**Product brief: hand-operated trailer tongue jack**

**Who and why**
- Owners of heavy utility, stock and boat trailers, who lift the tongue off the ball, hold it there and lower it again, alone and by hand.

**Goals**
- Lift 31.1 kN (7,000 lb); hold 35.6 kN (8,000 lb) at any height with no hand on it.
- Lifting travel at least 340 mm, with a firm stop at both ends.
- At most 350 N of hand force at the full lift.
- 3,000 full lifts, each with its lowering, at the full lift load.

**Fit**
- Mates with the customer's weld-on stub pipe: 50.8 mm outside, 45 mm long, lying level. Its cross hole takes a 15.9 mm (5/8 in) pin and lies 25.4 mm from the face that the jack butts against.
- Locks upright for use and level for travel, with no tools.
- Fully lowered, the stub's centre is at most 420 mm above the ground.
- For travel, nothing on the handle reaches more than 150 mm sideways from the leg's centre line.
- Mass at most 12.5 kg.

**Use and abuse**
- Stands on paving, a timber block or packed gravel, without lasting bend at 35.6 kN.
- Users push the handle with up to 400 N, also against the stops, and rest 150 N on it.
- Outdoors all year: rain, mud, road salt, rough roads. The lock must not shake out or get lost.
- Greased from outside with an ordinary gun for 6.5 mm heads.

**Volume and cost**
- 30,000 a year.
- Works cost at most 40 US dollars.

**Who makes it**
- A mid-sized towing-hardware firm with machining, welding, coating, press and tube shops, and regular suppliers of forgings, castings, gears, hydraulics, mouldings, powder-metal parts, springs, bearings and fasteners.

## Design

**What the jack must bear**

The brief asks for 31.1 kN lifting and 35.6 kN holding. The load stands on the leg's axis but leaves through a stub at its side, so the mount also takes a moment. The handle sees 400 N round its circle and 150 N downward.

**Design decisions**

1. **A crank straight on the screw.** A hydraulic leg can sink as it leaks. A side crank needs bevel gears and a gear case. A top crank meets the hand force without them, so the cost aim rules the gears out.

2. **A single-start thread, Tr24 x 4.** Its lead angle is atan(4/(π × 22)) = 3.3°, against a friction angle of 7.1° at a friction of 0.12, so the load holds without a brake. An 8 mm lead would give 6.6° and almost no margin. The thread is left-handed, so clockwise cranking lifts.

3. **A 234 mm crank radius.** At 31.1 kN the thread takes 31.1 kN × 11 mm × tan(10.4°) = 63 N·m, or 268 N at the knob; at a friction of 0.15 it is about 314 N. A 150 mm crank would need 63/0.15 = 420 N.

4. **A thrust ball bearing.** A plain washer at 18 mm mean radius would add 31.1 kN × 0.12 × 18 mm = 67 N·m and double the hand force. A 51205 is rated 55 kN static, 1.5 times the holding load. Its rated life is (27.6/31.1)³ = 0.70 million turns, or about 3,700 lifts with their lowering, at 95 turns each way.

5. **Square telescoping tubes.** Round tubes would need a key to stop the leg turning with the screw; square ones need none. The outer is 63.5 mm with a 2.7 mm wall, the inner 57.15 mm with 3 mm, leaving 0.95 mm of total play. Each has about 630 mm² of steel, so 35.6 kN gives 56 MPa in the plain section. Walls of 5 mm would add over 3 kg and break the mass limit.

6. **The nut on top of the leg.** Bearing, thrust washer and nut head take 31 mm under the top plate. With a 508 mm housing and 381 mm of stroke, the tubes still overlap by 508 - 31 - 381 = 96 mm. The ductile iron nut has 16 working turns: 31.1 kN over 16 × 138 mm² is 14 MPa.

7. **Stops that close within the screw.** Wound in, the nut meets the thrust washer. With 400 N on the knob that jam is about 22 kN. The washer is welded to the screw, so the force stays out of bearing and yoke. Wound out, the nut meets an 8 mm spring pin through the screw's tip.

8. **A saddle between tube and pivot pipe.** The load makes 35.6 kN × 37.75 mm = 1.34 kN·m at the pipe's root. A pipe welded straight to the tube would put 35.6 kN × 31.75 mm = 1.13 kN·m into one 2.7 mm wall over 63.5 mm of height. A 6 mm channel, 160 mm tall, spreads it over three faces. At 115 mm its upper weld toes would see a local peak of about 375 MPa, against a yield of 355. Of that, 56 MPa is the tube's plain tension; I take the rest to come from the moment and to fall as the saddle grows, which gives 56 + 319 × 115/160 = 285 MPa.

9. **A bevelled pipe root.** On a loose stub the tip presses the bore with about 35.6 × 90/45 = 71 kN, close to the weld. A 3 mm bevel under the 4 mm fillet raises the throat from 2.8 to 4.9 mm.

10. **A 10 mm top plate.** The bearing pushes up round its 27 mm hole. I estimate 320 MPa there at 35.6 kN, against a yield of 355; this is to be tested.

11. **A crank that folds over the top.** A fixed crank would stand out over 230 mm, and a loose one gets lost. This one turns in a stamped yoke, swings through 233.5° and lies about 120 mm from the centre line. The lock nut draws the yoke's ears onto lugs on the bar, and that friction holds it. The 13 mm bar sees 400 N × 213 mm / 216 mm³ = 395 MPa at its bend, so it is cold drawn; hot-rolled S355 would yield.

12. **A pull pin with a sprung ball.** The 15.9 mm pin crosses both pipes, in holes at quarter turns. The ball makes it 17.5 mm across, in a 16.5 mm hole, so it comes out only with a firm pull. A chain keeps it on the jack.

13. **A foot with a heel.** The foot is 150 x 203 mm of 8 mm steel. Under evenly pressing gravel, 5 mm would begin to bend at about 18 kN. A plate's bending strength grows with the square of its thickness, so 7 mm would reach 35 kN, just short of the holding load, and 8 mm reaches 18 × (8/5)² = 46 kN. A central heel is pressed down to the ground inside the leg's outline, so on hard ground most of the load goes down close to the leg's walls.

**Making 30,000 a year**

- Tubes: sawn from flash-free telescoping stock and drilled.
- Saddle and yoke: progressive dies, in cold-forming S355MC. Foot: blanked, then formed in one stroke, with sloped walls and generous radii.
- Top plate: laser cut, its bush seat reamed after welding.
- Pivot pipe: sawn, bored, bevelled and cross drilled through both walls, so that opposite holes line up.
- Screw: thread rolled on 22 mm bright C45, its pitch diameter; stem turned.
- Nut: sand cast with draft, then machined at seat, spigot, groove and thread.
- Thrust washer and pull pin: cold headed in 23MnB4, left unhardened for welding and staking.
- Stem bush: oil-filled sintered bronze, sized after sintering.
- Crank: bent from bar, its lugs pinched. Knob: moulded in PP. Knob washer: stamped. Detent spring: coiled.
- Finish: powder on the housing, zinc on leg and handle parts, phosphate on the screw.
- Bought: bearing, fasteners, spring pin, detent ball, push-on cap nut, ring, chain, grease nipple.

**Assembly**

1. Weld top plate, saddle and pipe to the outer tube; ream, coat, press in the bush and drive in the nipple.
2. Weld foot to inner tube; plate.
3. Weld the thrust washer to the screw; phosphate. Run on the nut and press in the stop pin.
4. Lower screw and nut into the leg; stake the tube into the nut's groove.
5. Add the greased bearing, the housing and the top washer.
6. Thread the crank through the yoke and pinch its lugs; add washer, knob and cap nut.
7. Bolt the yoke to the stem, tightening until the crank stays where it is folded.
8. Stake spring and ball into the pin, push it up through the pipe, and add ring and chain.

**Verdict against the brief**

- Lift 31.1 kN: the drive meets it by calculation, with at most 314 N at the knob and 14 MPa on the thread; the pipe must first be settled as below, then the whole load path is to be proof tested.
- Hold 35.6 kN at any height: **not met by these estimates**, and to be tested. The thread locks itself. The saddle's upper weld toes see an estimated local peak of 285 MPa against 355 at 35.6 kN; the top plate's 320 MPa is too near yield to count without its test. The pipe passes yield locally at its side holes on a loose stub. It must be of a stronger weldable steel, with the peak worked out first and the grade chosen to stand clear above it; this adds a little cost. Proof-load test needed.
- Travel: met, 381 mm against 340 mm, with both stops; how firm they are, the jam tests must show.
- Hand force: met, 268 to 314 N at 31.1 kN for a friction of 0.12 to 0.15, where 350 N is allowed.
- 3,000 lifts: to be tested for thread and welds; the bearing's rating gives about 3,700.
- Stub, pin and locking without tools: met, with a 51.5 mm bore, 52 mm deep, for the 50.8 x 45 mm stub, and 16.5 mm holes for the 15.9 mm pin at quarter turns, 25.4 mm from the butting face.
- Stub height: met, 376 mm of at most 420 mm.
- Folded handle: met, about 120 mm of 150 mm.
- Mass: met, 12.0 kg of 12.5 kg.
- Ground: **not yet shown.** Where gravel presses evenly on the whole underside, the foot begins to bend at about 46 kN by estimate, which clears 35.6 kN. On timber a 5 mm foot would yield locally beside its weld. At 8 mm the bending stress there is (5/8)² = 39% of that, but whether this lies below yield at 35.6 kN has still to be worked out, and likewise on paving. On soft ground the jack needs a block. Gravel would have to bear over 1 MPa, but the brief asks for it, so this stays open: try it on packed gravel, and if the foot sinks, its area must grow. Each further millimetre of foot would add about 0.24 kg, of the 0.5 kg still free.
- Handle loads: to be tested. I estimate that the yoke yields from about 470 N and the crank from about 450 N; the crank springs about 10 mm at 400 N. Under the resting 150 N the bar sees 150 × 213/216 = 148 MPa. The jams at both stops are to be tested.
- Weather and rough roads: to be tested, also for the pin shaking out. There are no seals; bush and washer shed rain, and the leg drains. The crank's hold depends on how the lock nut is set, so its tightening torque has to be fixed before release.
- Greasing: met; wound in, the nipple, with its 6.5 mm head, faces a port in the nut.
- Cost: not costed; the parts and work must be priced against the 40 US dollars before release. Direct drive, stock tube, stampings, headed parts and the rolled thread serve it.
- For the shop: the saddle can be welded on upside down, so the jig must prevent it. Section a first seam at top plate and pipe to see that the roots are fused.

**Pipe still too weak**

The model that follows still has the S355 pipe. This holds up the jack's release, since the pipe carries the tongue. So does the foot, until its stress on timber and paving is known.

design.py (build123d, millimetres) builds the pieces and their assembly, and ends with product, the parts list, where each made piece names the folder of its shop programs. Its other words: bodies: what moves as one, the first standing still; joins: how the copies of a body hold; joints: a tree, each at 0 in the pose drawn; holds_by: the pair that keeps a setting, or hand, or load; flexible: thin and springy; stops: copies that meet at the end of a range; loops: pins that close a linkage; followers: pushed along until they touch; springs: their two ends; order: each copy with the way it comes from, and how far; show: about six seconds of the product at work; stands: false if it is held, hung or bolted down; mounted: what a wall, door or bench holds; set: formed after fitting; comes_out: pulls right out; slings: cloth or cord fast to two bodies; in_place: wound, tied or threaded where it sits; carries: the load of its use; yearly: how many are made in a year; spec: the ratings, loads, sizes and flows of such a product; turn: leaves its place by turning.

FILE: design.py
"""Top-wind trailer tongue jack: square tubes, pipe swivel mount, fixed foot, folding crank."""
from math import cos, radians, sin, sqrt, tan

from build123d import *


# Housing; heights named _Z are above the ground, with the leg wound in
OUTER, OUTER_R, OUTER_L = 63.5, 6, 508
OUTER_WALL = 2.7  # both tubes are telescoping stock, sized to 0.15 and with the seam's inside flash cut away
HOUSING_Z = 55
PLATE_EDGE = 3
PLATE_T = 10
NIPPLE_Z, NIPPLE_HOLE, NIPPLE_SHANK = 537, 3.2, 3.28
PLATE_Z = HOUSING_Z + OUTER_L
TOP_Z = PLATE_Z + PLATE_T

# Swivel mount: the bore and the cross holes take the 2 in (50.8) male weld-on pipe mount and its 5/8 in pin
PIVOT_Z = 376
SADDLE_T, SADDLE_R, SADDLE_L, SADDLE_DEPTH, SADDLE_GAP = 6, 6, 160, 39, 0.3
SADDLE_CORNER, PIPE_CHAMFER = 3, 1
SADDLE_VENT = 12
PIPE_D, PIPE_BORE, PIPE_L, PIPE_HOLE, PIPE_HOLE_IN = 63.5, 51.5, 52, 16.5, 25.4
PIPE_BEVEL = 3  # the pipe's root is bevelled under the fillet, and welded through half its wall
SADDLE_X = -OUTER / 2 - SADDLE_T
SADDLE_Y = OUTER / 2 + SADDLE_GAP + SADDLE_T
PIN_X = SADDLE_X - PIPE_L + PIPE_HOLE_IN
ANCHOR_X, ANCHOR_UP, ANCHOR_THREAD = -9, 46, 4

BEAD, BEAD_TOE = 4, 0.5  # the fillet welds round the leg and round the pipe

# Foot
FOOT_W, FOOT_L, FOOT_T, FOOT_CORNER, FOOT_BEND = 150, 203, 8, 12, 6
EMBOSS_X, EMBOSS_Y, EMBOSS_CUT, EMBOSS_CORNER, EMBOSS_H, EMBOSS_SLOPE = 58, 89, 29, 18, 4, 30
SOLE, RIM_H, RIM_SLOPE, EAR_SLOPE, EAR_BLEND = 4, 18, 14, 25, 22
HEEL_W, HEEL_R, HEEL_DRAIN = 34, 8, 8  # inside the leg the emboss is pressed back down to the ground

# Leg
INNER, INNER_R = 57.15, 5
INNER_WALL = 3
DRAIN_D, DRAIN_UP = 11, 7
STAKE_D, STAKE_DEEP, STAKE_DOWN = 9, 2, 11
LEG_Z = FOOT_T + EMBOSS_H

# Drive: a trapezoidal thread Tr24 x 4, fine enough to lock itself, and left-hand so that cranking clockwise lifts
STROKE = 381
THREAD_D, LEAD, RUN_OUT, SCREW_CHAMFER = 24, 4, 10, 1
STEM_BORE, STEM_D = 17, 16.85
STOP_PIN_D, STOP_PIN_L, TIP_L = 8, 36, 12
NUT_W, NUT_R, NUT_HEAD, NUT_EDGE, DRAFT = 55.5, 6, 10, 1.5, 1.5
SPIGOT_W, SPIGOT_R, SPIGOT_L, BARREL_D, BARREL_FILLET = 50.6, 4, 22, 42, 3
NUT_L = 75  # 16 turns of iron on steel under the cup: 14 MPa on the flanks at the rated lift
CUP_D, CUP_DEEP, CUP_POINT, PORT_D = 32, 8.5, 118, 6
THRUST_D, THRUST_BORE, THRUST_T, THRUST_CHAMFER, PILOT_D, PILOT_L = 40, 17.1, 6, 0.4, 24.9, 10
BEARING_BORE, BEARING_D, BEARING_T, RACE_BORE, RACE_T = 25, 47, 15, 27, 4.5  # thrust ball bearing 51205
BUSH_SEAT, BUSH_D, BUSH_L, BUSH_CHAMFER, FLANGE_D, FLANGE_T = 27, 27.05, 9.5, 0.3, 32, 1.5
NOSE_D, NOSE_DOWN = 26.85, 14  # the bush's nose stands in the 27 bore of the 51205's housing race, and centres it
TOP_WASHER_D, TOP_WASHER_T, END_FLOAT = 30, 3, 0.4
BLANK_D = THREAD_D - LEAD / 2  # the thread is rolled on bar of its pitch diameter
BEARING_Z = PLATE_Z - BEARING_T
SHOULDER_Z = BEARING_Z - THRUST_T
SEAT_Z = SHOULDER_Z - NUT_HEAD  # wound in, the thrust washer stands on the nut's head
INNER_L = SEAT_Z - LEG_Z
STOP_DOWN = NUT_L + STROKE + STOP_PIN_D / 2  # wound out, the nut stands on the pin through the screw's tip
SCREW_L = STOP_DOWN + TIP_L

# Yoke: a sheet clip round the stem; its left ear runs on below into a turned-up claw
YOKE_T, YOKE_R, YOKE_GAP, YOKE_CORNER, YOKE_HEEL = 6, 5, 17.2, 2.5, -9
CLAW_X, CLAW_H, CLAW_FRONT, CLAW_BACK, CLAW_R, CLAW_SINK = -36.6, 20, -31.5, -6, 6, 1
ROOT_BACK, ROOT_R, ROOT_TOP = 0, 3.5, 14  # the claw's root runs back to the stem, and sweeps up into the back
HINGE_Y, HINGE_UP, HINGE_HOLE = -19, 32, 13.3
EAR_R, EAR_FLAT = 11, 16
BOLT_D, BOLT_L, BOLT_SHANK, BOLT_HOLE, BOLT_UP = 8, 50, 28, 8.2, 26
STEM_UP = 37
YOKE_W = YOKE_GAP + 2 * YOKE_T
EAR_FRONT, EAR_BACK, EAR_TOP, EAR_BOTTOM = HINGE_Y - EAR_R, YOKE_GAP / 2 - YOKE_R, HINGE_UP + EAR_R, YOKE_R + YOKE_T - CLAW_SINK
YOKE_Z = TOP_Z + FLANGE_T + TOP_WASHER_T + END_FLOAT
BOLT_Z, HINGE_Z = YOKE_Z + BOLT_UP, YOKE_Z + HINGE_UP
STEM_L = YOKE_Z + STEM_UP - SHOULDER_Z

# Crank: its end is bent across and turns in the yoke's ears; its sloping leg rests on the claw
ROD_D, ROD_BEND, HINGE_BEND, ROD_CHAMFER, CRANK_X, HINGE_END = 13, 20, 16, 0.8, -31, 16
DROP_L, DROP_ANGLE, ARM_L, ARM_RISE = 26, 45, 161, 2.5
LUG_SPAN, LUG_L, LUG_T, LUG_R, PINCH, LUG_TOP = 17, 4, 3, 0.6, 1.7, 5  # pairs of lugs are pinched from the bar: one carries the knob's washer
KEEPER_X = (YOKE_GAP - LUG_L) / 2  # two more lie between the ears, which the lock nut draws onto them, so that the crank stays where it is folded
FOLD = 233.5  # the folded crank lies against the housing
_drop, _rise = radians(DROP_ANGLE), radians(ARM_RISE)
DROP_WAY = Vector(0, -cos(_drop), -sin(_drop))
CRANK_REACH = DROP_L * cos(_drop) + ARM_L * cos(_rise) + ROD_BEND * (sin(_drop) + 1)
SPINDLE_UP = -DROP_L * sin(_drop) + ARM_L * sin(_rise) + ROD_BEND * cos(_drop)
CLAW_TOE = HINGE_UP - (HINGE_Y - CLAW_FRONT) * tan(_drop) - ROD_D / 2 / cos(_drop)

# The yoke's flat parts, as corners (y, z, radius)
EAR_CROWN = [(EAR_BACK, STEM_UP, 0), (EAR_FRONT + EAR_FLAT, EAR_TOP, EAR_R), (EAR_FRONT, EAR_TOP, EAR_R)]
RIGHT_EAR = [*EAR_CROWN, (EAR_FRONT, EAR_TOP - EAR_FLAT, EAR_R), (YOKE_HEEL, 0, YOKE_CORNER), (EAR_BACK, 0, 0)]
ROOT = [(ROOT_BACK, EAR_BOTTOM, 0), (ROOT_BACK, ROOT_TOP, ROOT_R), (EAR_BACK, ROOT_TOP, 0)]
LEFT_EAR = [*EAR_CROWN, (EAR_FRONT, EAR_TOP - EAR_FLAT, 0), (CLAW_FRONT, EAR_BOTTOM, 0), *ROOT]
CLAW = [(CLAW_FRONT, EAR_BOTTOM, 0), (CLAW_FRONT, CLAW_TOE, 0), (CLAW_FRONT + (CLAW_H - CLAW_TOE) / tan(_drop), CLAW_H, YOKE_CORNER), (CLAW_BACK, CLAW_H, CLAW_R), (CLAW_BACK, EAR_BOTTOM, 0)]

# Knob
KNOB_D, KNOB_H, HEAD_H, HUB_D, HUB_DRAFT, KNOB_TURN = 58, 41, 21, 21, 3, 10
LOBES, SCOOP_R, SCOOP_DEEP, SCOOP_FLARE, KNOB_FILLET, KNOB_DRAFT = 4, 13, 5.5, 1.5, 1.5, 0.75
POCKET_OUT, POCKET_W, POCKET_R, RIB_T = 25.5, 19, 0.8, 2
RECESS_D, KNOB_WALL, BOSS_D, BOSS_TOP, KNOB_BORE = 26, 3, 19, 30, 13.3
KNOB_WASHER_D, KNOB_WASHER_BORE, KNOB_WASHER_T = 21, 13.4, 2
CAP_D, CAP_H, CAP_T, CAP_BITE, KNOB_FLOAT = 22, 7, 0.5, 0.05, 0.3
KNOB_NECK, KNOB_EQUATOR = KNOB_H - HEAD_H, KNOB_H - HEAD_H / 2
SPINDLE_L = LUG_TOP + KNOB_WASHER_T + BOSS_TOP + KNOB_FLOAT + CAP_H - CAP_T  # the cap nut is driven home on the bar's end, and leaves the knob free

# Pull pin, 5/8 x 4 in, with its ring and chain
PIN_D, PIN_L, PIN_CHAMFER, PIN_POINT, PIN_EYE, PIN_EYE_DOWN = 15.9, 102, 1, 2, 5.5, 5
BALL_D, BALL_PROUD, BALL_UP, DETENT_BORE, DETENT_DEEP = 6, 1.6, 30, 6.2, 14
SPRING_D, SPRING_WIRE, SPRING_COILS, SPRING_FREE = 5.6, 0.8, 6, 13.5
RING_D, RING_WIRE = 38, 2
SPACER_D, SPACER_BORE = 8, 4.3
CHAIN_WIRE, CHAIN_PITCH, LOOP_W, KNOT_D, KNOT_L, CHAIN_OFF = 1.6, 28.5, 7.6, 6.6, 4, 3.8
RING_Z = PIVOT_Z + sqrt(PIPE_D**2 - PIPE_HOLE**2) / 2 + RING_WIRE - 0.1
RING_X = PIN_X - RING_D / 2 + RING_WIRE
PIN_Z = RING_Z + PIN_EYE_DOWN - PIN_L
PIN_PULL = 100  # right out of both pipes
BALL_OUT = PIN_D / 2 + BALL_PROUD - BALL_D / 2
SPRING_SEAT = PIN_D / 2 - DETENT_DEEP
SPRING_L = BALL_OUT - sqrt(BALL_D**2 - (SPRING_D - 2 * SPRING_WIRE) ** 2) / 2 - SPRING_SEAT
CHAIN_Y = -SADDLE_Y - CHAIN_OFF
ANCHOR_Z = PIVOT_Z + ANCHOR_UP
LINK_PLAY, ANCHOR_IN = 0.1, 5
CHAIN_LEAN = (10, 12, 12, 12, 14, 44, 121, 170, 180, 180, 180)  # each link from the spare one on, from plumb toward -x
RING_SWAY = 57  # the last link leans over the pipe to the ring
LOOP_R = (LOOP_W - CHAIN_WIRE) / 2
LOOP_SLACK = LOOP_R - CHAIN_WIRE - LINK_PLAY
LINK_L = CHAIN_PITCH - LOOP_R - LOOP_SLACK

UP = (Align.CENTER, Align.CENTER, Align.MIN)
DOWN = (Align.CENTER, Align.CENTER, Align.MAX)


def slope(angle):
    return tan(radians(angle))


def square_tube(size, wall, radius, length):
    with BuildPart() as tube:
        with BuildSketch():
            RectangleRounded(size, size, radius)
            RectangleRounded(size - 2 * wall, size - 2 * wall, radius - wall, mode=Mode.SUBTRACT)
        extrude(amount=length)
    return tube.part


def flat_ring(outside, bore, thickness):
    with BuildPart() as ring:
        with BuildSketch():
            Circle(outside / 2)
            Circle(bore / 2, mode=Mode.SUBTRACT)
        extrude(amount=thickness)
    return ring.part


def make_outer_tube():
    with BuildPart() as tube:
        add(square_tube(OUTER, OUTER_WALL, OUTER_R, OUTER_L))
        with BuildSketch(Plane.YZ), Locations((0, NIPPLE_Z - HOUSING_Z)):
            Circle(NIPPLE_HOLE / 2)
        extrude(amount=-OUTER, mode=Mode.SUBTRACT)
    return tube.part


def make_top_plate():
    with BuildPart() as plate:
        with BuildSketch():
            RectangleRounded(OUTER, OUTER, OUTER_R)
        extrude(amount=PLATE_T)
        fillet(plate.edges().group_by(Axis.Z)[-1], PLATE_EDGE)
        Hole(BUSH_SEAT / 2)
    return plate.part


def make_saddle():
    with BuildPart() as saddle:
        with BuildSketch():
            RectangleRounded(-2 * SADDLE_X, 2 * SADDLE_Y, SADDLE_R + SADDLE_T)
            RectangleRounded(OUTER, OUTER + 2 * SADDLE_GAP, SADDLE_R, mode=Mode.SUBTRACT)
        extrude(amount=SADDLE_L / 2, both=True)
        split(bisect_by=Plane.YZ.offset(SADDLE_X + SADDLE_DEPTH), keep=Keep.BOTTOM)
        fillet(saddle.edges().filter_by(Axis.Y).group_by(Axis.X)[-1], SADDLE_CORNER)
        with BuildSketch(Plane.YZ):
            Circle(SADDLE_VENT / 2)
        extrude(amount=SADDLE_X, mode=Mode.SUBTRACT)
        with BuildSketch(Plane.XZ), Locations((ANCHOR_X, ANCHOR_UP)):
            Circle(ANCHOR_THREAD / 2)
        extrude(amount=SADDLE_Y, mode=Mode.SUBTRACT)
    return saddle.part


def make_pivot_pipe():
    with BuildPart() as pipe:
        add(flat_ring(PIPE_D, PIPE_BORE, PIPE_L))
        chamfer(pipe.edges().group_by(Axis.Z)[-1], PIPE_CHAMFER)
        chamfer(pipe.faces().sort_by(Axis.Z)[0].outer_wire().edges(), PIPE_BEVEL)
        for side in (Plane.XZ, Plane.YZ):
            with BuildSketch(side), Locations((0, PIPE_L - PIPE_HOLE_IN)):
                Circle(PIPE_HOLE / 2)
            extrude(amount=PIPE_D, both=True, mode=Mode.SUBTRACT)
    return pipe.part


def octagon(sides, ears, radius):
    """The outline of the foot's emboss, grown by sides on its four sides and by ears on its four cut corners."""
    x, y = EMBOSS_X + sides, EMBOSS_Y + sides
    with BuildSketch() as outline:
        Rectangle(2 * x, 2 * y)
        chamfer(outline.vertices(), EMBOSS_CUT + 2 * sides - sqrt(2) * ears)
        fillet(outline.vertices(), radius)
    return outline.sketch


def foot_form(lift):
    """All that lies under the foot's underside (lift 0) or under its top face (lift FOOT_T)."""
    wall, rim, ear = (lift * slope(a / 2) for a in (EMBOSS_SLOPE, RIM_SLOPE, EAR_SLOPE))
    hollow, round_ = FOOT_BEND + FOOT_T - lift, FOOT_BEND + lift
    with BuildPart() as bowl:
        with BuildSketch(Plane.XY.offset(lift)):
            add(octagon(SOLE - rim, SOLE - ear, EMBOSS_CORNER + SOLE))
        with BuildSketch(Plane.XY.offset(lift + RIM_H)):
            add(octagon(SOLE - rim + RIM_H / slope(RIM_SLOPE), SOLE - ear + RIM_H / slope(EAR_SLOPE), EAR_BLEND))
        loft(ruled=True)
        fillet(bowl.edges().group_by(Axis.Z)[0], hollow)
    with BuildPart() as form:
        with Locations((0, 0, lift + RIM_H - 1)):
            Box(FOOT_W + 20, FOOT_L + 20, lift + 2 * RIM_H, align=DOWN)
        add(bowl.part, mode=Mode.SUBTRACT)
        with BuildSketch(Plane.XY.offset(lift)):
            add(octagon(wall - SOLE, wall - SOLE, EMBOSS_CORNER + wall - SOLE))
        extrude(amount=EMBOSS_H, taper=90 - EMBOSS_SLOPE)
        with BuildSketch(Plane.XY.offset(lift)):
            RectangleRounded(HEEL_W - 2 * wall, HEEL_W - 2 * wall, HEEL_R - wall)
        extrude(amount=EMBOSS_H, taper=EMBOSS_SLOPE - 90, mode=Mode.SUBTRACT)
        fillet(form.edges().filter_by_position(Axis.Z, lift + EMBOSS_H - 0.01, lift + EMBOSS_H + 0.01).filter_by(Plane.XY), round_)
        heel, sole = form.faces().filter_by(Plane.XY).filter_by_position(Axis.Z, lift - 0.01, lift + 0.01).sort_by(lambda face: face.outer_wire().length)
        fillet(sole.inner_wires().edges() + heel.edges(), hollow)
    return form.part


def make_foot():
    with BuildPart() as foot:
        with BuildSketch():
            RectangleRounded(FOOT_W, FOOT_L, FOOT_CORNER)
        extrude(amount=2 * RIM_H, both=True)
        add(foot_form(FOOT_T), mode=Mode.INTERSECT)
        add(foot_form(0), mode=Mode.SUBTRACT)
        Hole(HEEL_DRAIN / 2)
    return foot.part


def make_inner_tube(staked=True):
    with BuildPart() as tube:
        add(square_tube(INNER, INNER_WALL, INNER_R, INNER_L))
        with BuildSketch(Plane.YZ), Locations((0, DRAIN_UP)):
            Circle(DRAIN_D / 2)
        extrude(amount=-INNER, mode=Mode.SUBTRACT)
        if staked:  # a dimple in each wall, driven into the nut's groove
            for wall in PolarLocations(0, 4).locations:
                inward = Plane(wall * Location((INNER / 2, 0, INNER_L - STAKE_DOWN), (0, -90, 0)))
                with Locations(inward.offset(INNER_WALL)):
                    Cone(STAKE_D / 2, STAKE_D / 2 - STAKE_DEEP / 2, STAKE_DEEP, align=UP)
                with Locations(inward):
                    Cone(STAKE_D / 2, STAKE_D / 2 - STAKE_DEEP / 2, STAKE_DEEP, align=UP, mode=Mode.SUBTRACT)
    return tube.part


def make_lead_screw():
    """The shoulder lies at z = 0. The rolled thread is drawn plain, at its major diameter"""
    with BuildPart() as screw:
        Cylinder(STEM_D / 2, STEM_L, align=UP)
        chamfer(screw.edges().sort_by(Axis.Z)[-1], SCREW_CHAMFER)
        Cylinder(BLANK_D / 2, RUN_OUT, align=DOWN)
        with Locations((0, 0, -RUN_OUT)):
            Cylinder(THREAD_D / 2, SCREW_L - RUN_OUT, align=DOWN)
        for z, d in ((BOLT_Z - SHOULDER_Z, BOLT_HOLE), (-STOP_DOWN, STOP_PIN_D)):
            with BuildSketch(Plane.YZ), Locations((0, z)):
                Circle(d / 2)
            extrude(amount=THREAD_D, both=True, mode=Mode.SUBTRACT)
    return screw.part


def nut_body(spigot_w=SPIGOT_W, spigot_draft=0, stock=0):
    """Head, square spigot and barrel; the seat lies at z = 0. The casting has stock under the seat and on the barrel's end."""
    with BuildPart() as body:
        with BuildSketch(Plane.XY.offset(-stock)):
            RectangleRounded(NUT_W, NUT_W, NUT_R)
        extrude(amount=NUT_HEAD + stock, taper=DRAFT)
        fillet(body.edges().group_by(Axis.Z)[-1], NUT_EDGE)
        with BuildSketch(Plane.XY.offset(-stock)):
            RectangleRounded(spigot_w, spigot_w, SPIGOT_R + (spigot_w - SPIGOT_W) / 2)
        extrude(amount=stock - SPIGOT_L, taper=spigot_draft)
        with BuildSketch(Plane.XY.offset(-SPIGOT_L)):
            Circle(BARREL_D / 2)
        extrude(amount=NUT_HEAD + SPIGOT_L - NUT_L - stock, taper=DRAFT)
        fillet(body.faces().filter_by(Plane.XY).sort_by(Axis.Z)[1].inner_wires().edges(), BARREL_FILLET)
    return body.part


def make_lift_nut():
    """The square spigot keys it to the leg. Wound in, the port faces the nipple and fills the cup round the screw, whose floor is the thread's mouth."""
    with BuildPart() as nut:
        add(nut_body())
        with BuildSketch(Plane.XY.offset(-STAKE_DOWN)):
            Rectangle(NUT_W, NUT_W)
            RectangleRounded(SPIGOT_W - 2 * STAKE_DEEP, SPIGOT_W - 2 * STAKE_DEEP, SPIGOT_R - STAKE_DEEP, mode=Mode.SUBTRACT)
        extrude(amount=STAKE_D / 2, both=True, mode=Mode.SUBTRACT)
        with Locations((0, 0, NUT_HEAD - CUP_DEEP)):
            Cylinder(CUP_D / 2, CUP_DEEP, align=UP, mode=Mode.SUBTRACT)
            CounterSinkHole(THREAD_D / 2, CUP_D / 2, counter_sink_angle=CUP_POINT)
        with BuildSketch(Plane.YZ), Locations((0, NIPPLE_Z - SEAT_Z)):
            Circle(PORT_D / 2)
        extrude(amount=-NUT_W, mode=Mode.SUBTRACT)
    return nut.part


def make_thrust_washer():
    """Welded on the screw's shoulder, it is the collar that stops the nut; its pilot centres the bearing's shaft race and cage."""
    with BuildPart() as washer:
        Cylinder(THRUST_D / 2, THRUST_T, align=UP)
        Cylinder(PILOT_D / 2, THRUST_T + PILOT_L, align=UP)
        Hole(THRUST_BORE / 2)
        chamfer(washer.edges().group_by(Axis.Z)[0], THRUST_CHAMFER)
    return washer.part


def make_stem_bush():
    """The flange's underside lies at z = 0."""
    with BuildPart() as bush:
        Cylinder(FLANGE_D / 2, FLANGE_T, align=UP)
        Cylinder(BUSH_D / 2, BUSH_L, align=DOWN)
        Cylinder(NOSE_D / 2, NOSE_DOWN, align=DOWN)
        Hole(STEM_BORE / 2)
        chamfer(bush.edges().group_by(Axis.Z)[0], BUSH_CHAMFER)
    return bush.part

def make_yoke():
    """The right ear's lower edge lies at z = 0."""
    bends = YOKE_R + YOKE_T
    channel = -CLAW_X - YOKE_GAP / 2
    with BuildPart() as yoke:
        for corners, x in ((RIGHT_EAR, YOKE_GAP / 2), (LEFT_EAR, -YOKE_W / 2), (CLAW, CLAW_X)):
            with BuildSketch(Plane.YZ.offset(x)) as outline:
                Polygon(*[corner[:2] for corner in corners], align=None)
                for y, z, radius in corners:
                    if radius:
                        fillet(outline.vertices().sort_by_distance((y, z))[0], radius)
            extrude(amount=YOKE_T, dir=(1, 0, 0))
        with BuildSketch():  # the back, round the stem
            RectangleRounded(YOKE_W, YOKE_W, bends)
            RectangleRounded(YOKE_GAP, YOKE_GAP, YOKE_R, mode=Mode.SUBTRACT)
            split(bisect_by=Plane.ZX.offset(EAR_BACK))
        extrude(amount=STEM_UP)
        with BuildSketch(Plane.XZ.offset(-EAR_BACK)), Locations((-YOKE_W, 0)):  # its left half ends above the claw's root
            RectangleRounded(2 * YOKE_W, 2 * ROOT_TOP, YOKE_CORNER)
        extrude(amount=-bends, mode=Mode.SUBTRACT)
        with BuildSketch(Plane.XZ.offset(-ROOT_BACK)):  # the channel from the left ear to the claw
            with Locations((CLAW_X + channel / 2, channel / 2 - CLAW_SINK)):
                RectangleRounded(channel, channel, bends)
                RectangleRounded(channel - 2 * YOKE_T, channel - 2 * YOKE_T, YOKE_R, mode=Mode.SUBTRACT)
            split(bisect_by=Plane.ZX.offset(EAR_BOTTOM), keep=Keep.BOTTOM)
        extrude(amount=ROOT_BACK - CLAW_FRONT)
        with BuildSketch():  # its floor narrows toward the claw
            Polygon((CLAW_X, CLAW_BACK), (CLAW_X + bends, CLAW_BACK), (-YOKE_GAP / 2 - bends, ROOT_BACK), (CLAW_X, ROOT_BACK), align=None)
        extrude(amount=EAR_BOTTOM, both=True, mode=Mode.SUBTRACT)
        for y, z, d in ((0, BOLT_UP, BOLT_HOLE), (HINGE_Y, HINGE_UP, HINGE_HOLE)):
            with BuildSketch(Plane.YZ), Locations((y, z)):
                Circle(d / 2)
            extrude(amount=YOKE_W / 2, both=True, mode=Mode.SUBTRACT)
    return yoke.part

def make_crank(pinched=True):
    """The hinge lies along x; the arm lies in the plane x = 0 and points to -y."""
    with BuildPart() as crank:
        with BuildLine() as line:
            hinge = Line((HINGE_END - CRANK_X, 0, 0), (HINGE_BEND, 0, 0))
            turn = TangentArc(hinge @ 1, HINGE_BEND * DROP_WAY, tangent=hinge % 1)
            drop = Line(turn @ 1, DROP_L * DROP_WAY)
            knee = TangentArc(drop @ 1, drop @ 1 + Vector(0, -sin(_drop) - sin(_rise), cos(_drop) - cos(_rise)) * ROD_BEND, tangent=drop % 1)
            arm = Line(knee @ 1, knee @ 1 + ARM_L * (knee % 1))
            elbow = TangentArc(arm @ 1, (0, -CRANK_REACH, SPINDLE_UP), tangent=arm % 1)
            Line(elbow @ 1, elbow @ 1 + (0, 0, SPINDLE_L))
        with BuildSketch(Plane.YZ.offset(HINGE_END - CRANK_X)):
            Circle(ROD_D / 2)
        sweep(path=line.wire())
        chamfer(crank.faces().filter_by(GeomType.PLANE).edges(), ROD_CHAMFER)
        if pinched:
            keepers = [Plane.XZ.shift_origin((side * KEEPER_X - CRANK_X, 0, 0)) for side in (1, -1)]
            for plane in (*keepers, Plane((0, -CRANK_REACH, SPINDLE_UP + LUG_TOP - LUG_L / 2), x_dir=(0, 0, 1), z_dir=(1, 0, 0))):
                with BuildSketch(plane), GridLocations(0, ROD_D, 1, 2):
                    Rectangle(LUG_L, 2 * PINCH)
                extrude(amount=ROD_D / 2, both=True, mode=Mode.SUBTRACT)
                with BuildSketch(plane):
                    RectangleRounded(LUG_L, LUG_SPAN, LUG_R)
                extrude(amount=LUG_T / 2, both=True)
    return crank.part


def knob_outside():
    """Hub and head, with a finger scoop between each two lobes; the hub's end lies at z = 0."""
    r, edge = KNOB_D / 2, HEAD_H / 2
    root = (HUB_D / 2 + KNOB_NECK * slope(HUB_DRAFT), KNOB_NECK)
    with BuildPart() as scoop:
        with BuildSketch(Plane.XZ):
            with BuildLine():
                Polyline((SCOOP_R + SCOOP_FLARE, edge), (0, edge), (0, -edge), (SCOOP_R + SCOOP_FLARE, -edge))
                ThreePointArc((SCOOP_R + SCOOP_FLARE, -edge), (SCOOP_R, 0), (SCOOP_R + SCOOP_FLARE, edge))
            make_face()
        revolve(axis=Axis.Z)
    with BuildPart() as body:
        with BuildSketch(Plane.XZ) as profile:
            with BuildLine():
                Polyline((r - edge, KNOB_H), (0, KNOB_H), (0, 0), (HUB_D / 2, 0), root, (r - edge, KNOB_NECK))
                ThreePointArc((r - edge, KNOB_NECK), (r, KNOB_EQUATOR), (r - edge, KNOB_H))
            make_face()
            fillet(profile.vertices().sort_by_distance(root)[0], KNOB_FILLET)
        revolve(axis=Axis.Z)
        with Locations((0, 0, KNOB_EQUATOR)), PolarLocations(r - SCOOP_DEEP + SCOOP_R, LOBES, 180 / LOBES):
            add(scoop.part, mode=Mode.SUBTRACT)
        fillet(body.edges().filter_by(GeomType.BSPLINE), KNOB_FILLET)
    return body.part


def knob_recess():
    """The room for the cap nut, open to the top"""
    floor, top = KNOB_NECK + KNOB_WALL, RECESS_D / 2
    with BuildPart() as recess:
        with BuildSketch(Plane.XZ) as profile:
            Polygon((0, KNOB_H), (0, BOSS_TOP), (BOSS_D / 2, BOSS_TOP), (BOSS_D / 2 + (BOSS_TOP - floor) * slope(KNOB_DRAFT), floor),
                    (top - (KNOB_H - floor) * slope(KNOB_DRAFT), floor), (top, KNOB_H), align=None)
            fillet(profile.vertices().group_by(Axis.Y)[0], POCKET_R)
        revolve(axis=Axis.Z)
    return recess.part


def knob_pockets(z):
    """The pockets' outlines at height z: one under each lobe, and a slot behind each scoop."""
    inset = (z - KNOB_NECK) * slope(KNOB_DRAFT)
    with BuildSketch(Plane.XY.offset(z)) as pockets:
        with PolarLocations(0, LOBES // 2, angular_range=180):
            Rectangle(KNOB_D, POCKET_W + RIB_T)
        Circle(POCKET_OUT - inset, mode=Mode.INTERSECT)
        Circle(KNOB_D / 2 - SCOOP_DEEP - KNOB_WALL - inset)
        Circle(RECESS_D / 2 + KNOB_WALL + inset, mode=Mode.SUBTRACT)
        with PolarLocations(0, LOBES), Locations((0, (POCKET_W + RIB_T) / 2)):
            Rectangle(KNOB_D, RIB_T + 2 * inset, mode=Mode.SUBTRACT)
        fillet(pockets.vertices().filter_by(lambda v: abs(v.Y) > 1), POCKET_R)
    return pockets.sketch.faces()


def knob_cores():
    """The pockets, which end one wall under the head's skin, and the bore."""
    with BuildPart() as room:
        Cylinder(KNOB_D / 2 - KNOB_WALL, KNOB_H - KNOB_WALL, align=UP)
        fillet(room.edges().sort_by(Axis.Z)[-1], HEAD_H / 2 - KNOB_WALL)
    mouths, ends = knob_pockets(KNOB_NECK - 1), knob_pockets(KNOB_H)
    with BuildPart() as cores:
        for mouth in mouths:
            loft([mouth, min(ends, key=lambda end: (end.center() - mouth.center()).length)], ruled=True)
        add(room.part, mode=Mode.INTERSECT)
        Cone(KNOB_BORE / 2 + BOSS_TOP * slope(0.5), KNOB_BORE / 2, BOSS_TOP, align=UP)
    return cores.part


def make_knob():
    with BuildPart() as knob:
        add(knob_outside())
        add(knob_recess(), mode=Mode.SUBTRACT)
        add(knob_cores(), mode=Mode.SUBTRACT)
    return knob.part


def make_knob_washer():
    return flat_ring(KNOB_WASHER_D, KNOB_WASHER_BORE, KNOB_WASHER_T)


def make_pull_pin(staked=True):
    """The point lies at z = 0; the ring's hole runs along y, and the detent opens to +y."""
    with BuildPart() as pin:
        Cylinder(PIN_D / 2, PIN_L, align=UP)
        chamfer(pin.edges().sort_by(Axis.Z)[0], PIN_POINT)
        chamfer(pin.edges().sort_by(Axis.Z)[-1], PIN_CHAMFER)
        with BuildSketch(Plane.XZ), Locations((0, PIN_L - PIN_EYE_DOWN)):
            Circle(PIN_EYE / 2)
        extrude(amount=PIN_D, both=True, mode=Mode.SUBTRACT)
        with BuildSketch(Plane.XZ.offset(-SPRING_SEAT)), Locations((0, BALL_UP)):
            Circle(DETENT_BORE / 2)
        extrude(amount=SPRING_SEAT - BALL_OUT if staked else -DETENT_DEEP, mode=Mode.SUBTRACT)
        if staked:  # the bore's mouth is closed over the ball
            with Locations(Location((0, BALL_OUT, BALL_UP), (-90, 0, 0))):
                Cone(DETENT_BORE / 2, DETENT_BORE / 2 - BALL_D / 2 * slope(15), BALL_D / 2, align=UP, mode=Mode.SUBTRACT)
    return pin.part


def make_detent_spring():
    """The room that the coil takes as fitted."""
    return flat_ring(SPRING_D, SPRING_D - 2 * SPRING_WIRE, SPRING_L)


# Bought parts, and the filler metal of the welds that show

def make_hex_nut(flats, height, thread, collar=0):
    with BuildPart() as nut:
        with BuildSketch():
            RegularPolygon(flats / 2, 6, major_radius=False)
        extrude(amount=height)
        with BuildSketch(Plane.XZ) as turned:
            Rectangle(flats / sqrt(3) + 0.05, height, align=Align.MIN)
            chamfer(turned.vertices().group_by(Axis.X)[-1], flats * 0.07)
        revolve(axis=Axis.Z, mode=Mode.INTERSECT)
        if collar:
            with Locations((0, 0, height)):
                Cone(flats * 0.47, flats * 0.4, collar, align=UP)
        if thread:
            Hole(thread / 2)
    return nut.part


def make_cross_bolt():
    with BuildPart() as bolt:
        Cylinder(BOLT_D / 2, BOLT_L, align=DOWN)
        chamfer(bolt.edges().sort_by(Axis.Z)[0], 0.6)
        add(make_hex_nut(13, 5.3, 0))
    return bolt.part


def make_foot_weld():
    with BuildPart() as bead:
        with BuildSketch():
            RectangleRounded(INNER + 2 * BEAD, INNER + 2 * BEAD, INNER_R + BEAD)
        extrude(amount=BEAD - BEAD_TOE, taper=45)
        with BuildSketch():
            RectangleRounded(INNER, INNER, INNER_R)
        extrude(amount=BEAD, mode=Mode.SUBTRACT)
    return bead.part


def make_pipe_weld():
    r = PIPE_D / 2
    with BuildPart() as bead:
        with BuildSketch(Plane.XY), Locations((SADDLE_X, r)):
            Polygon((-BEAD, 0), (-PIPE_BEVEL, 0), (0, -PIPE_BEVEL), (SADDLE_T, -PIPE_BEVEL), (SADDLE_T, BEAD), (0, BEAD), align=None)
        revolve(axis=Axis.X)
        add(make_saddle(), mode=Mode.SUBTRACT)
    return bead.part


def make_stop_pin():
    with BuildPart() as pin:
        Cylinder(STOP_PIN_D / 2, STOP_PIN_L)
        chamfer(pin.edges().filter_by(GeomType.CIRCLE), 0.6)
        Hole(STOP_PIN_D / 2 - 1.5)
    return pin.part


def make_chain_screw():
    with BuildPart() as screw:
        Cylinder(4, 3.1, align=UP)
        fillet(screw.edges().sort_by(Axis.Z)[-1], 1.7)
        Cylinder(ANCHOR_THREAD / 2, 10, align=DOWN)
        with Locations((0, 0, 3.1)), PolarLocations(0, 2, angular_range=180):
            Box(4.4, 0.9, 2, align=DOWN, mode=Mode.SUBTRACT)
    return screw.part


def make_grease_nipple():
    """The 6.5 mm head of DIN 71412 on a shoulder; the shank's barbs are left undrawn"""
    with BuildPart() as nipple:
        with BuildSketch(Plane.XZ):
            Polygon((0, -2.8), (NIPPLE_SHANK / 2, -2.8), (NIPPLE_SHANK / 2, 0), (4, 0), (4, 2), (2.3, 3.5), (2.3, 4.8), (3.25, 6.1), (3.25, 7.1), (2.2, 9.1), (0, 9.1), align=None)
        revolve(axis=Axis.Z)
        Hole(0.8)
    return nipple.part


def make_cap_nut():
    """A dome over a spring washer whose teeth bite into the bar."""
    with BuildPart() as cap:
        Cylinder(CAP_D / 2, CAP_H, align=UP)
        fillet(cap.edges().sort_by(Axis.Z)[-1], CAP_H - 2)
        add(offset(cap.part, amount=-CAP_T, mode=Mode.PRIVATE), mode=Mode.SUBTRACT)
        with BuildSketch():
            Circle(ROD_D / 2 - CAP_BITE)
            with PolarLocations(0, 3, angular_range=180):
                Rectangle(CAP_D - 4, 1.5)
        extrude(amount=CAP_T, mode=Mode.SUBTRACT)
    return cap.part


def make_split_ring():
    with BuildPart() as ring:
        with BuildSketch(Plane.XZ), Locations(*[((RING_D - RING_WIRE) / 2, side * 0.48 * RING_WIRE) for side in (1, -1)]):
            Circle(RING_WIRE / 2)
        revolve(axis=Axis.Z)
    return ring.part


def chain_link():
    """Two loops at right angles and the knot between them; their ends curve about z = 0 and z = LINK_L."""
    loop = LINK_L / 2 + LOOP_R
    with BuildPart() as link:
        for side, middle in ((Plane.XZ, (LINK_L - loop) / 2), (Plane.YZ, (LINK_L + loop) / 2)):
            with BuildSketch(side, mode=Mode.PRIVATE) as outline, Locations((0, middle)):
                SlotOverall(loop, 2 * LOOP_R, rotation=90)
            path = outline.sketch.wire()
            with BuildSketch(path ^ 0):
                Circle(CHAIN_WIRE / 2)
            sweep(path=path)
        with BuildSketch(Plane.XZ), Locations((KNOT_D / 4, LINK_L / 2)):
            RectangleRounded(KNOT_D / 2, KNOT_L, 1.2)
        revolve(axis=Axis.Z)
    return link.part


def make_chain():
    """As it hangs. The screw, at the origin, clamps the second link; each link lies in the end of the one before."""
    frames = [Rot(0, 180 + lean, 0) for lean in CHAIN_LEAN]
    frames[-1] *= Rot(-RING_SWAY, 0, 0)
    ways = [frame.z_axis.direction for frame in frames]
    link, links = chain_link(), []
    at = -(ANCHOR_IN + LOOP_SLACK) * ways[1] - (LINK_L + LOOP_R) * ways[0]
    for frame, way, onward in zip(frames, ways, ways[1:] + ways[-1:]):
        links.append(Pos(at) * frame * link)
        across = frame.x_axis.direction
        at += LINK_L * way + LOOP_R * (onward - onward.dot(across) * across).normalized() + LOOP_SLACK * onward
    return Compound(links)


SPINDLE_Y, KNOB_WASHER_Z = HINGE_Y - CRANK_REACH, HINGE_Z + SPINDLE_UP + LUG_TOP
KNOB_AT = (CRANK_X, SPINDLE_Y, KNOB_WASHER_Z + KNOB_WASHER_T)
BALL_AT = (PIN_X, BALL_OUT, PIN_Z + BALL_UP)

if __name__ == "__main__":
    assembly = Compound(children=[
        Location((0, 0, 0)) * make_foot(),  # Foot-1
        Location((0, 0, LEG_Z)) * make_inner_tube(),  # Inner tube-1
        Location((0, 0, LEG_Z)) * make_foot_weld(),  # Foot weld-1
        Location((0, 0, SEAT_Z)) * make_lift_nut(),  # Lift nut-1
        Location((0, 0, SHOULDER_Z)) * make_lead_screw(),  # Lead screw-1
        Location((0, 0, SHOULDER_Z)) * make_thrust_washer(),  # Thrust washer-1
        Location((0, 0, SHOULDER_Z - STOP_DOWN), (0, 90, 0)) * make_stop_pin(),  # Stop pin-1
        Location((0, 0, BEARING_Z)) * flat_ring(BEARING_D, BEARING_BORE, BEARING_T - RACE_T),  # Bearing shaft race-1
        Location((0, 0, PLATE_Z - RACE_T)) * flat_ring(BEARING_D, RACE_BORE, RACE_T),  # Bearing housing race-1
        Location((0, 0, HOUSING_Z)) * make_outer_tube(),  # Outer tube-1
        Location((0, 0, PLATE_Z)) * make_top_plate(),  # Top plate-1
        Location((0, 0, PIVOT_Z)) * make_saddle(),  # Saddle-1
        Location((SADDLE_X, 0, PIVOT_Z), (0, -90, 0)) * make_pivot_pipe(),  # Pivot pipe-1
        Location((0, 0, PIVOT_Z)) * make_pipe_weld(),  # Pipe weld-1
        Location((0, 0, TOP_Z)) * make_stem_bush(),  # Stem bush-1
        Location((-OUTER / 2, 0, NIPPLE_Z), (0, -90, 0)) * make_grease_nipple(),  # Grease nipple-1
        Location((0, 0, TOP_Z + FLANGE_T)) * flat_ring(TOP_WASHER_D, STEM_BORE, TOP_WASHER_T),  # Top washer-1
        Location((0, 0, YOKE_Z)) * make_yoke(),  # Yoke-1
        Location((-YOKE_W / 2, 0, BOLT_Z), (0, -90, 0)) * make_cross_bolt(),  # Cross bolt-1
        Location((YOKE_W / 2, 0, BOLT_Z), (0, 90, 0)) * make_hex_nut(13, 6.8, BOLT_D, 2.4),  # Lock nut-1
        Location((CRANK_X, HINGE_Y, HINGE_Z)) * make_crank(),  # Crank-1
        Location((CRANK_X, SPINDLE_Y, KNOB_WASHER_Z)) * make_knob_washer(),  # Knob washer-1
        Location(KNOB_AT, (0, 0, KNOB_TURN)) * make_knob(),  # Knob-1
        Location(Vector(KNOB_AT) + (0, 0, BOSS_TOP + KNOB_FLOAT)) * make_cap_nut(),  # Cap nut-1
        Location((PIN_X, 0, PIN_Z)) * make_pull_pin(),  # Pull pin-1
        Location((PIN_X, SPRING_SEAT, PIN_Z + BALL_UP), (-90, 0, 0)) * make_detent_spring(),  # Detent spring-1
        Location(BALL_AT) * Sphere(BALL_D / 2),  # Detent ball-1
        Location((RING_X, 0, RING_Z)) * make_split_ring(),  # Split ring-1
        Location((ANCHOR_X, CHAIN_Y, ANCHOR_Z)) * make_chain(),  # Chain-1
        Location((ANCHOR_X, -SADDLE_Y, ANCHOR_Z), (90, 0, 0)) * flat_ring(SPACER_D, SPACER_BORE, CHAIN_OFF - CHAIN_WIRE / 2),  # Chain spacer-1
        Location((ANCHOR_X, CHAIN_Y - CHAIN_WIRE / 2, ANCHOR_Z), (90, 0, 0)) * make_chain_screw(),  # Chain screw-1
    ])

ZINC, BLACK = "zinc steel", "black paint"
S355, C45 = "structural steel S355", "steel C45"
BEARING = "thrust ball bearing 51205, 25 x 47 x 15, 27.6 kN dynamic, 55 kN static"
TURNS = STROKE / LEAD
LIFT, SUPPORT, HAND, LEAN = 31100, 35600, 400, 150  # newtons: 7,000 lb, 8,000 lb, a hand's full force round the circle, and its weight on the knob
product = {
    "name": "Top-wind trailer tongue jack",
    "yearly": 30000,
    "pieces": {
        "Foot": {"folder": "foot", "material": S355, "finish": ZINC},
        "Inner tube": {"folder": "inner_tube", "material": S355, "finish": ZINC, "set": True},
        "Lift nut": {"folder": "lift_nut", "material": "ductile iron", "finish": "blackened steel"},
        "Lead screw": {"folder": "lead_screw", "material": C45, "finish": "blackened steel"},
        "Thrust washer": {"folder": "thrust_washer", "material": "bolt steel 23MnB4", "finish": "blackened steel"},
        "Outer tube": {"folder": "outer_tube", "material": S355, "finish": BLACK},
        "Top plate": {"folder": "top_plate", "material": S355, "finish": BLACK},
        "Saddle": {"folder": "saddle", "material": S355, "finish": BLACK},  # the cold-forming grade S355MC, as are the foot and the yoke
        "Pivot pipe": {"folder": "pivot_pipe", "material": S355, "finish": BLACK},
        "Stem bush": {"folder": "stem_bush", "material": "sintered bronze", "finish": "bronze"},
        "Yoke": {"folder": "yoke", "material": S355, "finish": ZINC},
        "Crank": {"folder": "crank", "material": S355, "finish": ZINC, "set": True},  # cold drawn and left unhardened, so that the cap nut bites
        "Knob washer": {"folder": "knob_washer", "material": S355, "finish": ZINC},
        "Knob": {"folder": "knob", "material": "PP", "finish": "black plastic"},
        "Pull pin": {"folder": "pull_pin", "material": "bolt steel 23MnB4", "finish": ZINC, "set": True},  # spheroidised heading wire, left unhardened, so that it can be staked
        "Detent spring": {"folder": "detent_spring", "material": "stainless steel 304", "finish": "stainless steel"},
        "Foot weld": {"bought": "MIG filler wire ER70S-6, laid as a 4 mm fillet round the leg", "material": "steel", "finish": ZINC, "grams": 15},
        "Pipe weld": {"bought": "MIG filler wire ER70S-6, laid as a 4 mm fillet round the pipe, filling its bevel", "material": "steel", "finish": BLACK, "grams": 25},
        "Detent ball": {"bought": "BALL 6", "material": "stainless steel 420", "finish": "stainless steel"},
        "Stop pin": {"bought": "spring pin ISO 8752 8 x 36", "material": "spring steel", "finish": "blackened steel", "grams": 8},  # 8.6 across when free, drawn as squeezed

        "Bearing shaft race": {"bought": BEARING, "material": "bearing steel 100Cr6", "finish": "steel", "grams": 72},  # drawn as one with the balls and their cage
        "Bearing housing race": {"bought": BEARING, "material": "bearing steel 100Cr6", "finish": "steel", "grams": 38},
        "Grease nipple": {"bought": "drive-in grease nipple for a 1/8 in hole, barbed shank 7/64 in long", "material": "steel", "finish": ZINC, "grams": 2},
        "Top washer": {"bought": "ISO7089 M16", "finish": ZINC},
        "Cross bolt": {"bought": "hexagon bolt ISO 4014 M8 x 50, class 8.8", "material": "steel", "finish": ZINC, "grams": 25,  # its plain shank takes the crank's torque
                       "threads": [{"male": True, "d": BOLT_D, "pitch": 1.25, "from": [0, 0, -BOLT_SHANK], "to": [0, 0, -BOLT_L]}]},
        "Lock nut": {"bought": "ISO7040 M8", "finish": ZINC},
        "Cap nut": {"bought": "push-on cap nut for a 13 mm shaft", "material": "spring steel", "finish": ZINC, "grams": 4, "flexible": True},
        "Split ring": {"bought": "split ring 38 mm, 2 mm wire", "material": "spring steel", "finish": ZINC, "grams": 5},
        "Chain": {"bought": "double-loop chain, 1.6 mm wire, 11 links", "material": "steel", "finish": ZINC, "grams": 19},
        "Chain spacer": {"bought": "steel spacer for M4, 8 x 3", "material": "steel", "finish": ZINC, "grams": 1},
        "Chain screw": {"bought": "ISO7045 M4x10", "finish": ZINC},
    },
    "bodies": {
        "leg": ["Foot-1", "Foot weld-1", "Inner tube-1", "Lift nut-1"],
        "housing": ["Outer tube-1", "Pipe weld-1", "Top plate-1", "Saddle-1", "Pivot pipe-1", "Stem bush-1", "Bearing housing race-1", "Grease nipple-1", "Chain-1", "Chain spacer-1", "Chain screw-1"],
        "screw": ["Lead screw-1", "Thrust washer-1", "Stop pin-1", "Bearing shaft race-1", "Top washer-1", "Yoke-1", "Cross bolt-1", "Lock nut-1"],
        "crank": ["Crank-1", "Knob washer-1", "Cap nut-1"],
        "knob": ["Knob-1"],
        "pin": ["Pull pin-1", "Split ring-1", "Detent spring-1"],
        "ball": ["Detent ball-1"],
    },
    "joins": [  # the welds are MIG; the top plate's is laid with the arc on the plate, fused through the tube's wall and dressed flush, and the beads of saddle and thrust washer are left undrawn
        ["Inner tube-1", "Foot-1", "weld"],
        ["Top plate-1", "Outer tube-1", "weld"],
        ["Foot weld-1", "Foot-1", "weld"],
        ["Pipe weld-1", "Saddle-1", "weld"],
        ["Saddle-1", "Outer tube-1", "weld"],
        ["Pivot pipe-1", "Saddle-1", "weld"],
        ["Thrust washer-1", "Lead screw-1", "weld"],  # a 3 mm fillet all round under the washer, which sinks into the nut's cup
        ["Inner tube-1", "Lift nut-1", "stake"],
        ["Stop pin-1", "Lead screw-1", "press"],
        ["Stem bush-1", "Top plate-1", "press"],
        ["Grease nipple-1", "Outer tube-1", "press"],
        ["Cap nut-1", "Crank-1", "clamp"],
        ["Chain screw-1", "Saddle-1", "glue"],  # thread-locking compound
        ["Split ring-1", "Pull pin-1", "linked"],
        ["Chain-1", "Split ring-1", "linked"],
    ],

    "joints": [  # the whole jack also swivels by quarter turns on the trailer's pipe, which is not drawn
        {"name": "lift", "type": "slide", "on": "leg", "moves": "housing", "at": [0, 0, PIVOT_Z], "axis": [0, 0, 1], "range": [0, STROKE]},
        {"name": "wind", "type": "screw", "on": "leg", "moves": "screw", "at": [0, 0, SEAT_Z], "axis": [0, 0, -1], "pitch": -LEAD, "range": [0, 360 * TURNS]},
        {"name": "fold", "type": "hinge", "on": "screw", "moves": "crank", "at": [0, HINGE_Y, HINGE_Z], "axis": [-1, 0, 0], "range": [0, FOLD], "holds_by": ["Yoke-1", "Crank-1"]},
        {"name": "grip", "type": "hinge", "on": "crank", "moves": "knob", "at": KNOB_AT, "axis": [0, 0, 1]},
        {"name": "unpin", "type": "slide", "on": "housing", "moves": "pin", "at": [PIN_X, 0, PIVOT_Z], "axis": [0, 0, 1], "range": [0, PIN_PULL], "comes_out": True},
        {"name": "detent", "type": "slide", "on": "pin", "moves": "ball", "at": BALL_AT, "axis": [0, 1, 0], "range": [-BALL_PROUD, 0]},
    ],
    "slings": [["Chain-1", "housing", "pin"]],  # a slack steel chain of loose links, drawn as one piece
    "loops": [{"between": ["housing", "screw"], "at": [0, 0, TOP_Z], "axis": [0, 0, 1]}],  # the stem in its bush and thrust bearing
    "followers": [{"joint": "detent", "between": ["Detent ball-1", "Pivot pipe-1"], "toward": 1}],
    "springs": [{"copy": "Detent spring-1", "from": ["pin", [PIN_X, SPRING_SEAT, PIN_Z + BALL_UP]], "to": ["ball", [PIN_X, SPRING_SEAT + SPRING_L, PIN_Z + BALL_UP]]}],
    "stops": [
        {"joint": "wind", "at": 0, "between": ["Lift nut-1", "Thrust washer-1"]},
        {"joint": "wind", "at": 360 * TURNS, "between": ["Lift nut-1", "Stop pin-1"]},
        {"joint": "fold", "at": 0, "between": ["Crank-1", "Yoke-1"]},
        {"joint": "fold", "at": FOLD, "between": ["Crank-1", "Top plate-1"]},
        {"joint": "unpin", "at": 0, "between": ["Split ring-1", "Pivot pipe-1"]},
        {"joint": "detent", "at": 0, "between": ["Detent ball-1", "Pull pin-1"]},
    ],
    "order": [
        {"put": ["Foot-1"]},
        {"put": ["Inner tube-1"], "from": [0, 0, 1], "travel": 30},
        {"put": ["Foot weld-1"], "in_place": "poured"},  # laid molten by the torch; the leg is then plated
        {"group": "drive", "steps": [
            {"put": ["Lead screw-1"]},
            {"put": ["Thrust washer-1"], "from": [0, 0, 1], "travel": STEM_L + 5},  # clamped on the shoulder, welded, and phosphated with the screw
            {"put": ["Lift nut-1"], "from": [0, 0, -1], "travel": SCREW_L + 2},
            {"put": ["Stop pin-1"], "from": [1, 0, 0], "travel": STOP_PIN_L}]},
        {"put": ["@drive"], "from": [0, 0, 1], "travel": SCREW_L},  # the leg is staked here
        {"put": ["Bearing shaft race-1", "Bearing housing race-1"], "from": [0, 0, 1], "travel": STEM_L},
        {"group": "housing", "steps": [
            {"put": ["Outer tube-1"]},
            {"put": ["Top plate-1"], "from": [0, 0, 1], "travel": 20},
            {"put": ["Saddle-1"], "from": [-1, 0, 0], "travel": SADDLE_DEPTH + 5},
            {"put": ["Pivot pipe-1"], "from": [-1, 0, 0], "travel": 20},
            {"put": ["Pipe weld-1"], "in_place": "poured"},  # the weldment is then reamed and coated
            {"put": ["Stem bush-1"], "from": [0, 0, 1], "travel": 20},
            {"put": ["Grease nipple-1"], "from": [-1, 0, 0], "travel": 20}]},
        {"put": ["@housing"], "from": [0, 0, 1], "travel": TOP_Z},
        {"put": ["Top washer-1"], "from": [0, 0, 1], "travel": STEM_L},
        {"group": "handle", "steps": [
            {"put": ["Crank-1"]},
            {"put": ["Yoke-1"], "turn": {"at": [0, HINGE_Y, HINGE_Z], "axis": [1, 0, 0], "angle": 60}, "from": [1, 0, 0], "travel": HINGE_END - CLAW_X + 5},
            {"put": ["Knob washer-1"], "from": [0, 0, 1], "travel": SPINDLE_L},
            {"put": ["Knob-1"], "from": [0, 0, 1], "travel": SPINDLE_L},
            {"put": ["Cap nut-1"], "from": [0, 0, 1], "travel": 20}]},
        {"put": ["@handle"], "from": [0, 0, 1], "travel": 60},
        {"put": ["Cross bolt-1"], "from": [-1, 0, 0], "travel": BOLT_L + 5},
        {"put": ["Lock nut-1"], "from": [1, 0, 0], "travel": 20},
        {"group": "lock pin", "steps": [
            {"put": ["Pull pin-1"]},
            {"put": ["Detent spring-1"], "from": [0, 1, 0], "travel": 20},
            {"put": ["Detent ball-1"], "from": [0, 1, 0], "travel": 20}]},
        {"put": ["@lock pin"], "from": [0, 0, -1], "travel": PIN_L},  # head first, before it has its ring
        {"put": ["Split ring-1"], "in_place": "threaded"},  # sprung open and wound through the pin's eye, as is the chain's last link onto it
        {"put": ["Chain spacer-1"], "from": [0, -1, 0], "travel": 20},
        {"put": ["Chain-1"], "in_place": "threaded"},
        {"put": ["Chain screw-1"], "from": [0, -1, 0], "travel": 20},
    ],
    "stands": False,  # in use the trailer holds it upright; alone it only balances on its foot
    "mounted": ["Pivot pipe-1"],
    "carries": [{"on": ["Foot-1"], "newtons": SUPPORT, "way": [0, 0, 1]}],  # on paving or a timber block the heel takes most of it
    "spec": {
        "size": [None, None, 661],
        "grams": 12000,
        "work": [{"drive": "wind", "by": "arm", "out": "lift", "travel": STROKE, "newtons": LIFT}],
        "loads": [{"on": "Knob-1", "newtons": HAND, "way": [-1, 0, 0]}, {"on": "Knob-1", "newtons": LEAN, "way": [0, 0, -1]}],
        "flows": [{"of": "grease", "in": [-OUTER / 2 - 8, 0, NIPPLE_Z], "out": [THREAD_D / 2 + 0.8, 0, SHOULDER_Z - CUP_DEEP - 1], "bore": 1.5}],
    },
    "show": [
        {"move": {"wind": 360 * 2}, "seconds": 1.5, "steady": True},
        {"move": {"wind": 360 * 80}, "seconds": 1.8, "steady": True},
        {"move": {"wind": 0}, "seconds": 1.2, "steady": True},
        {"move": {"fold": FOLD}, "seconds": 1},
        {"move": {"unpin": PIN_PULL}, "seconds": 0.8},
    ],
}
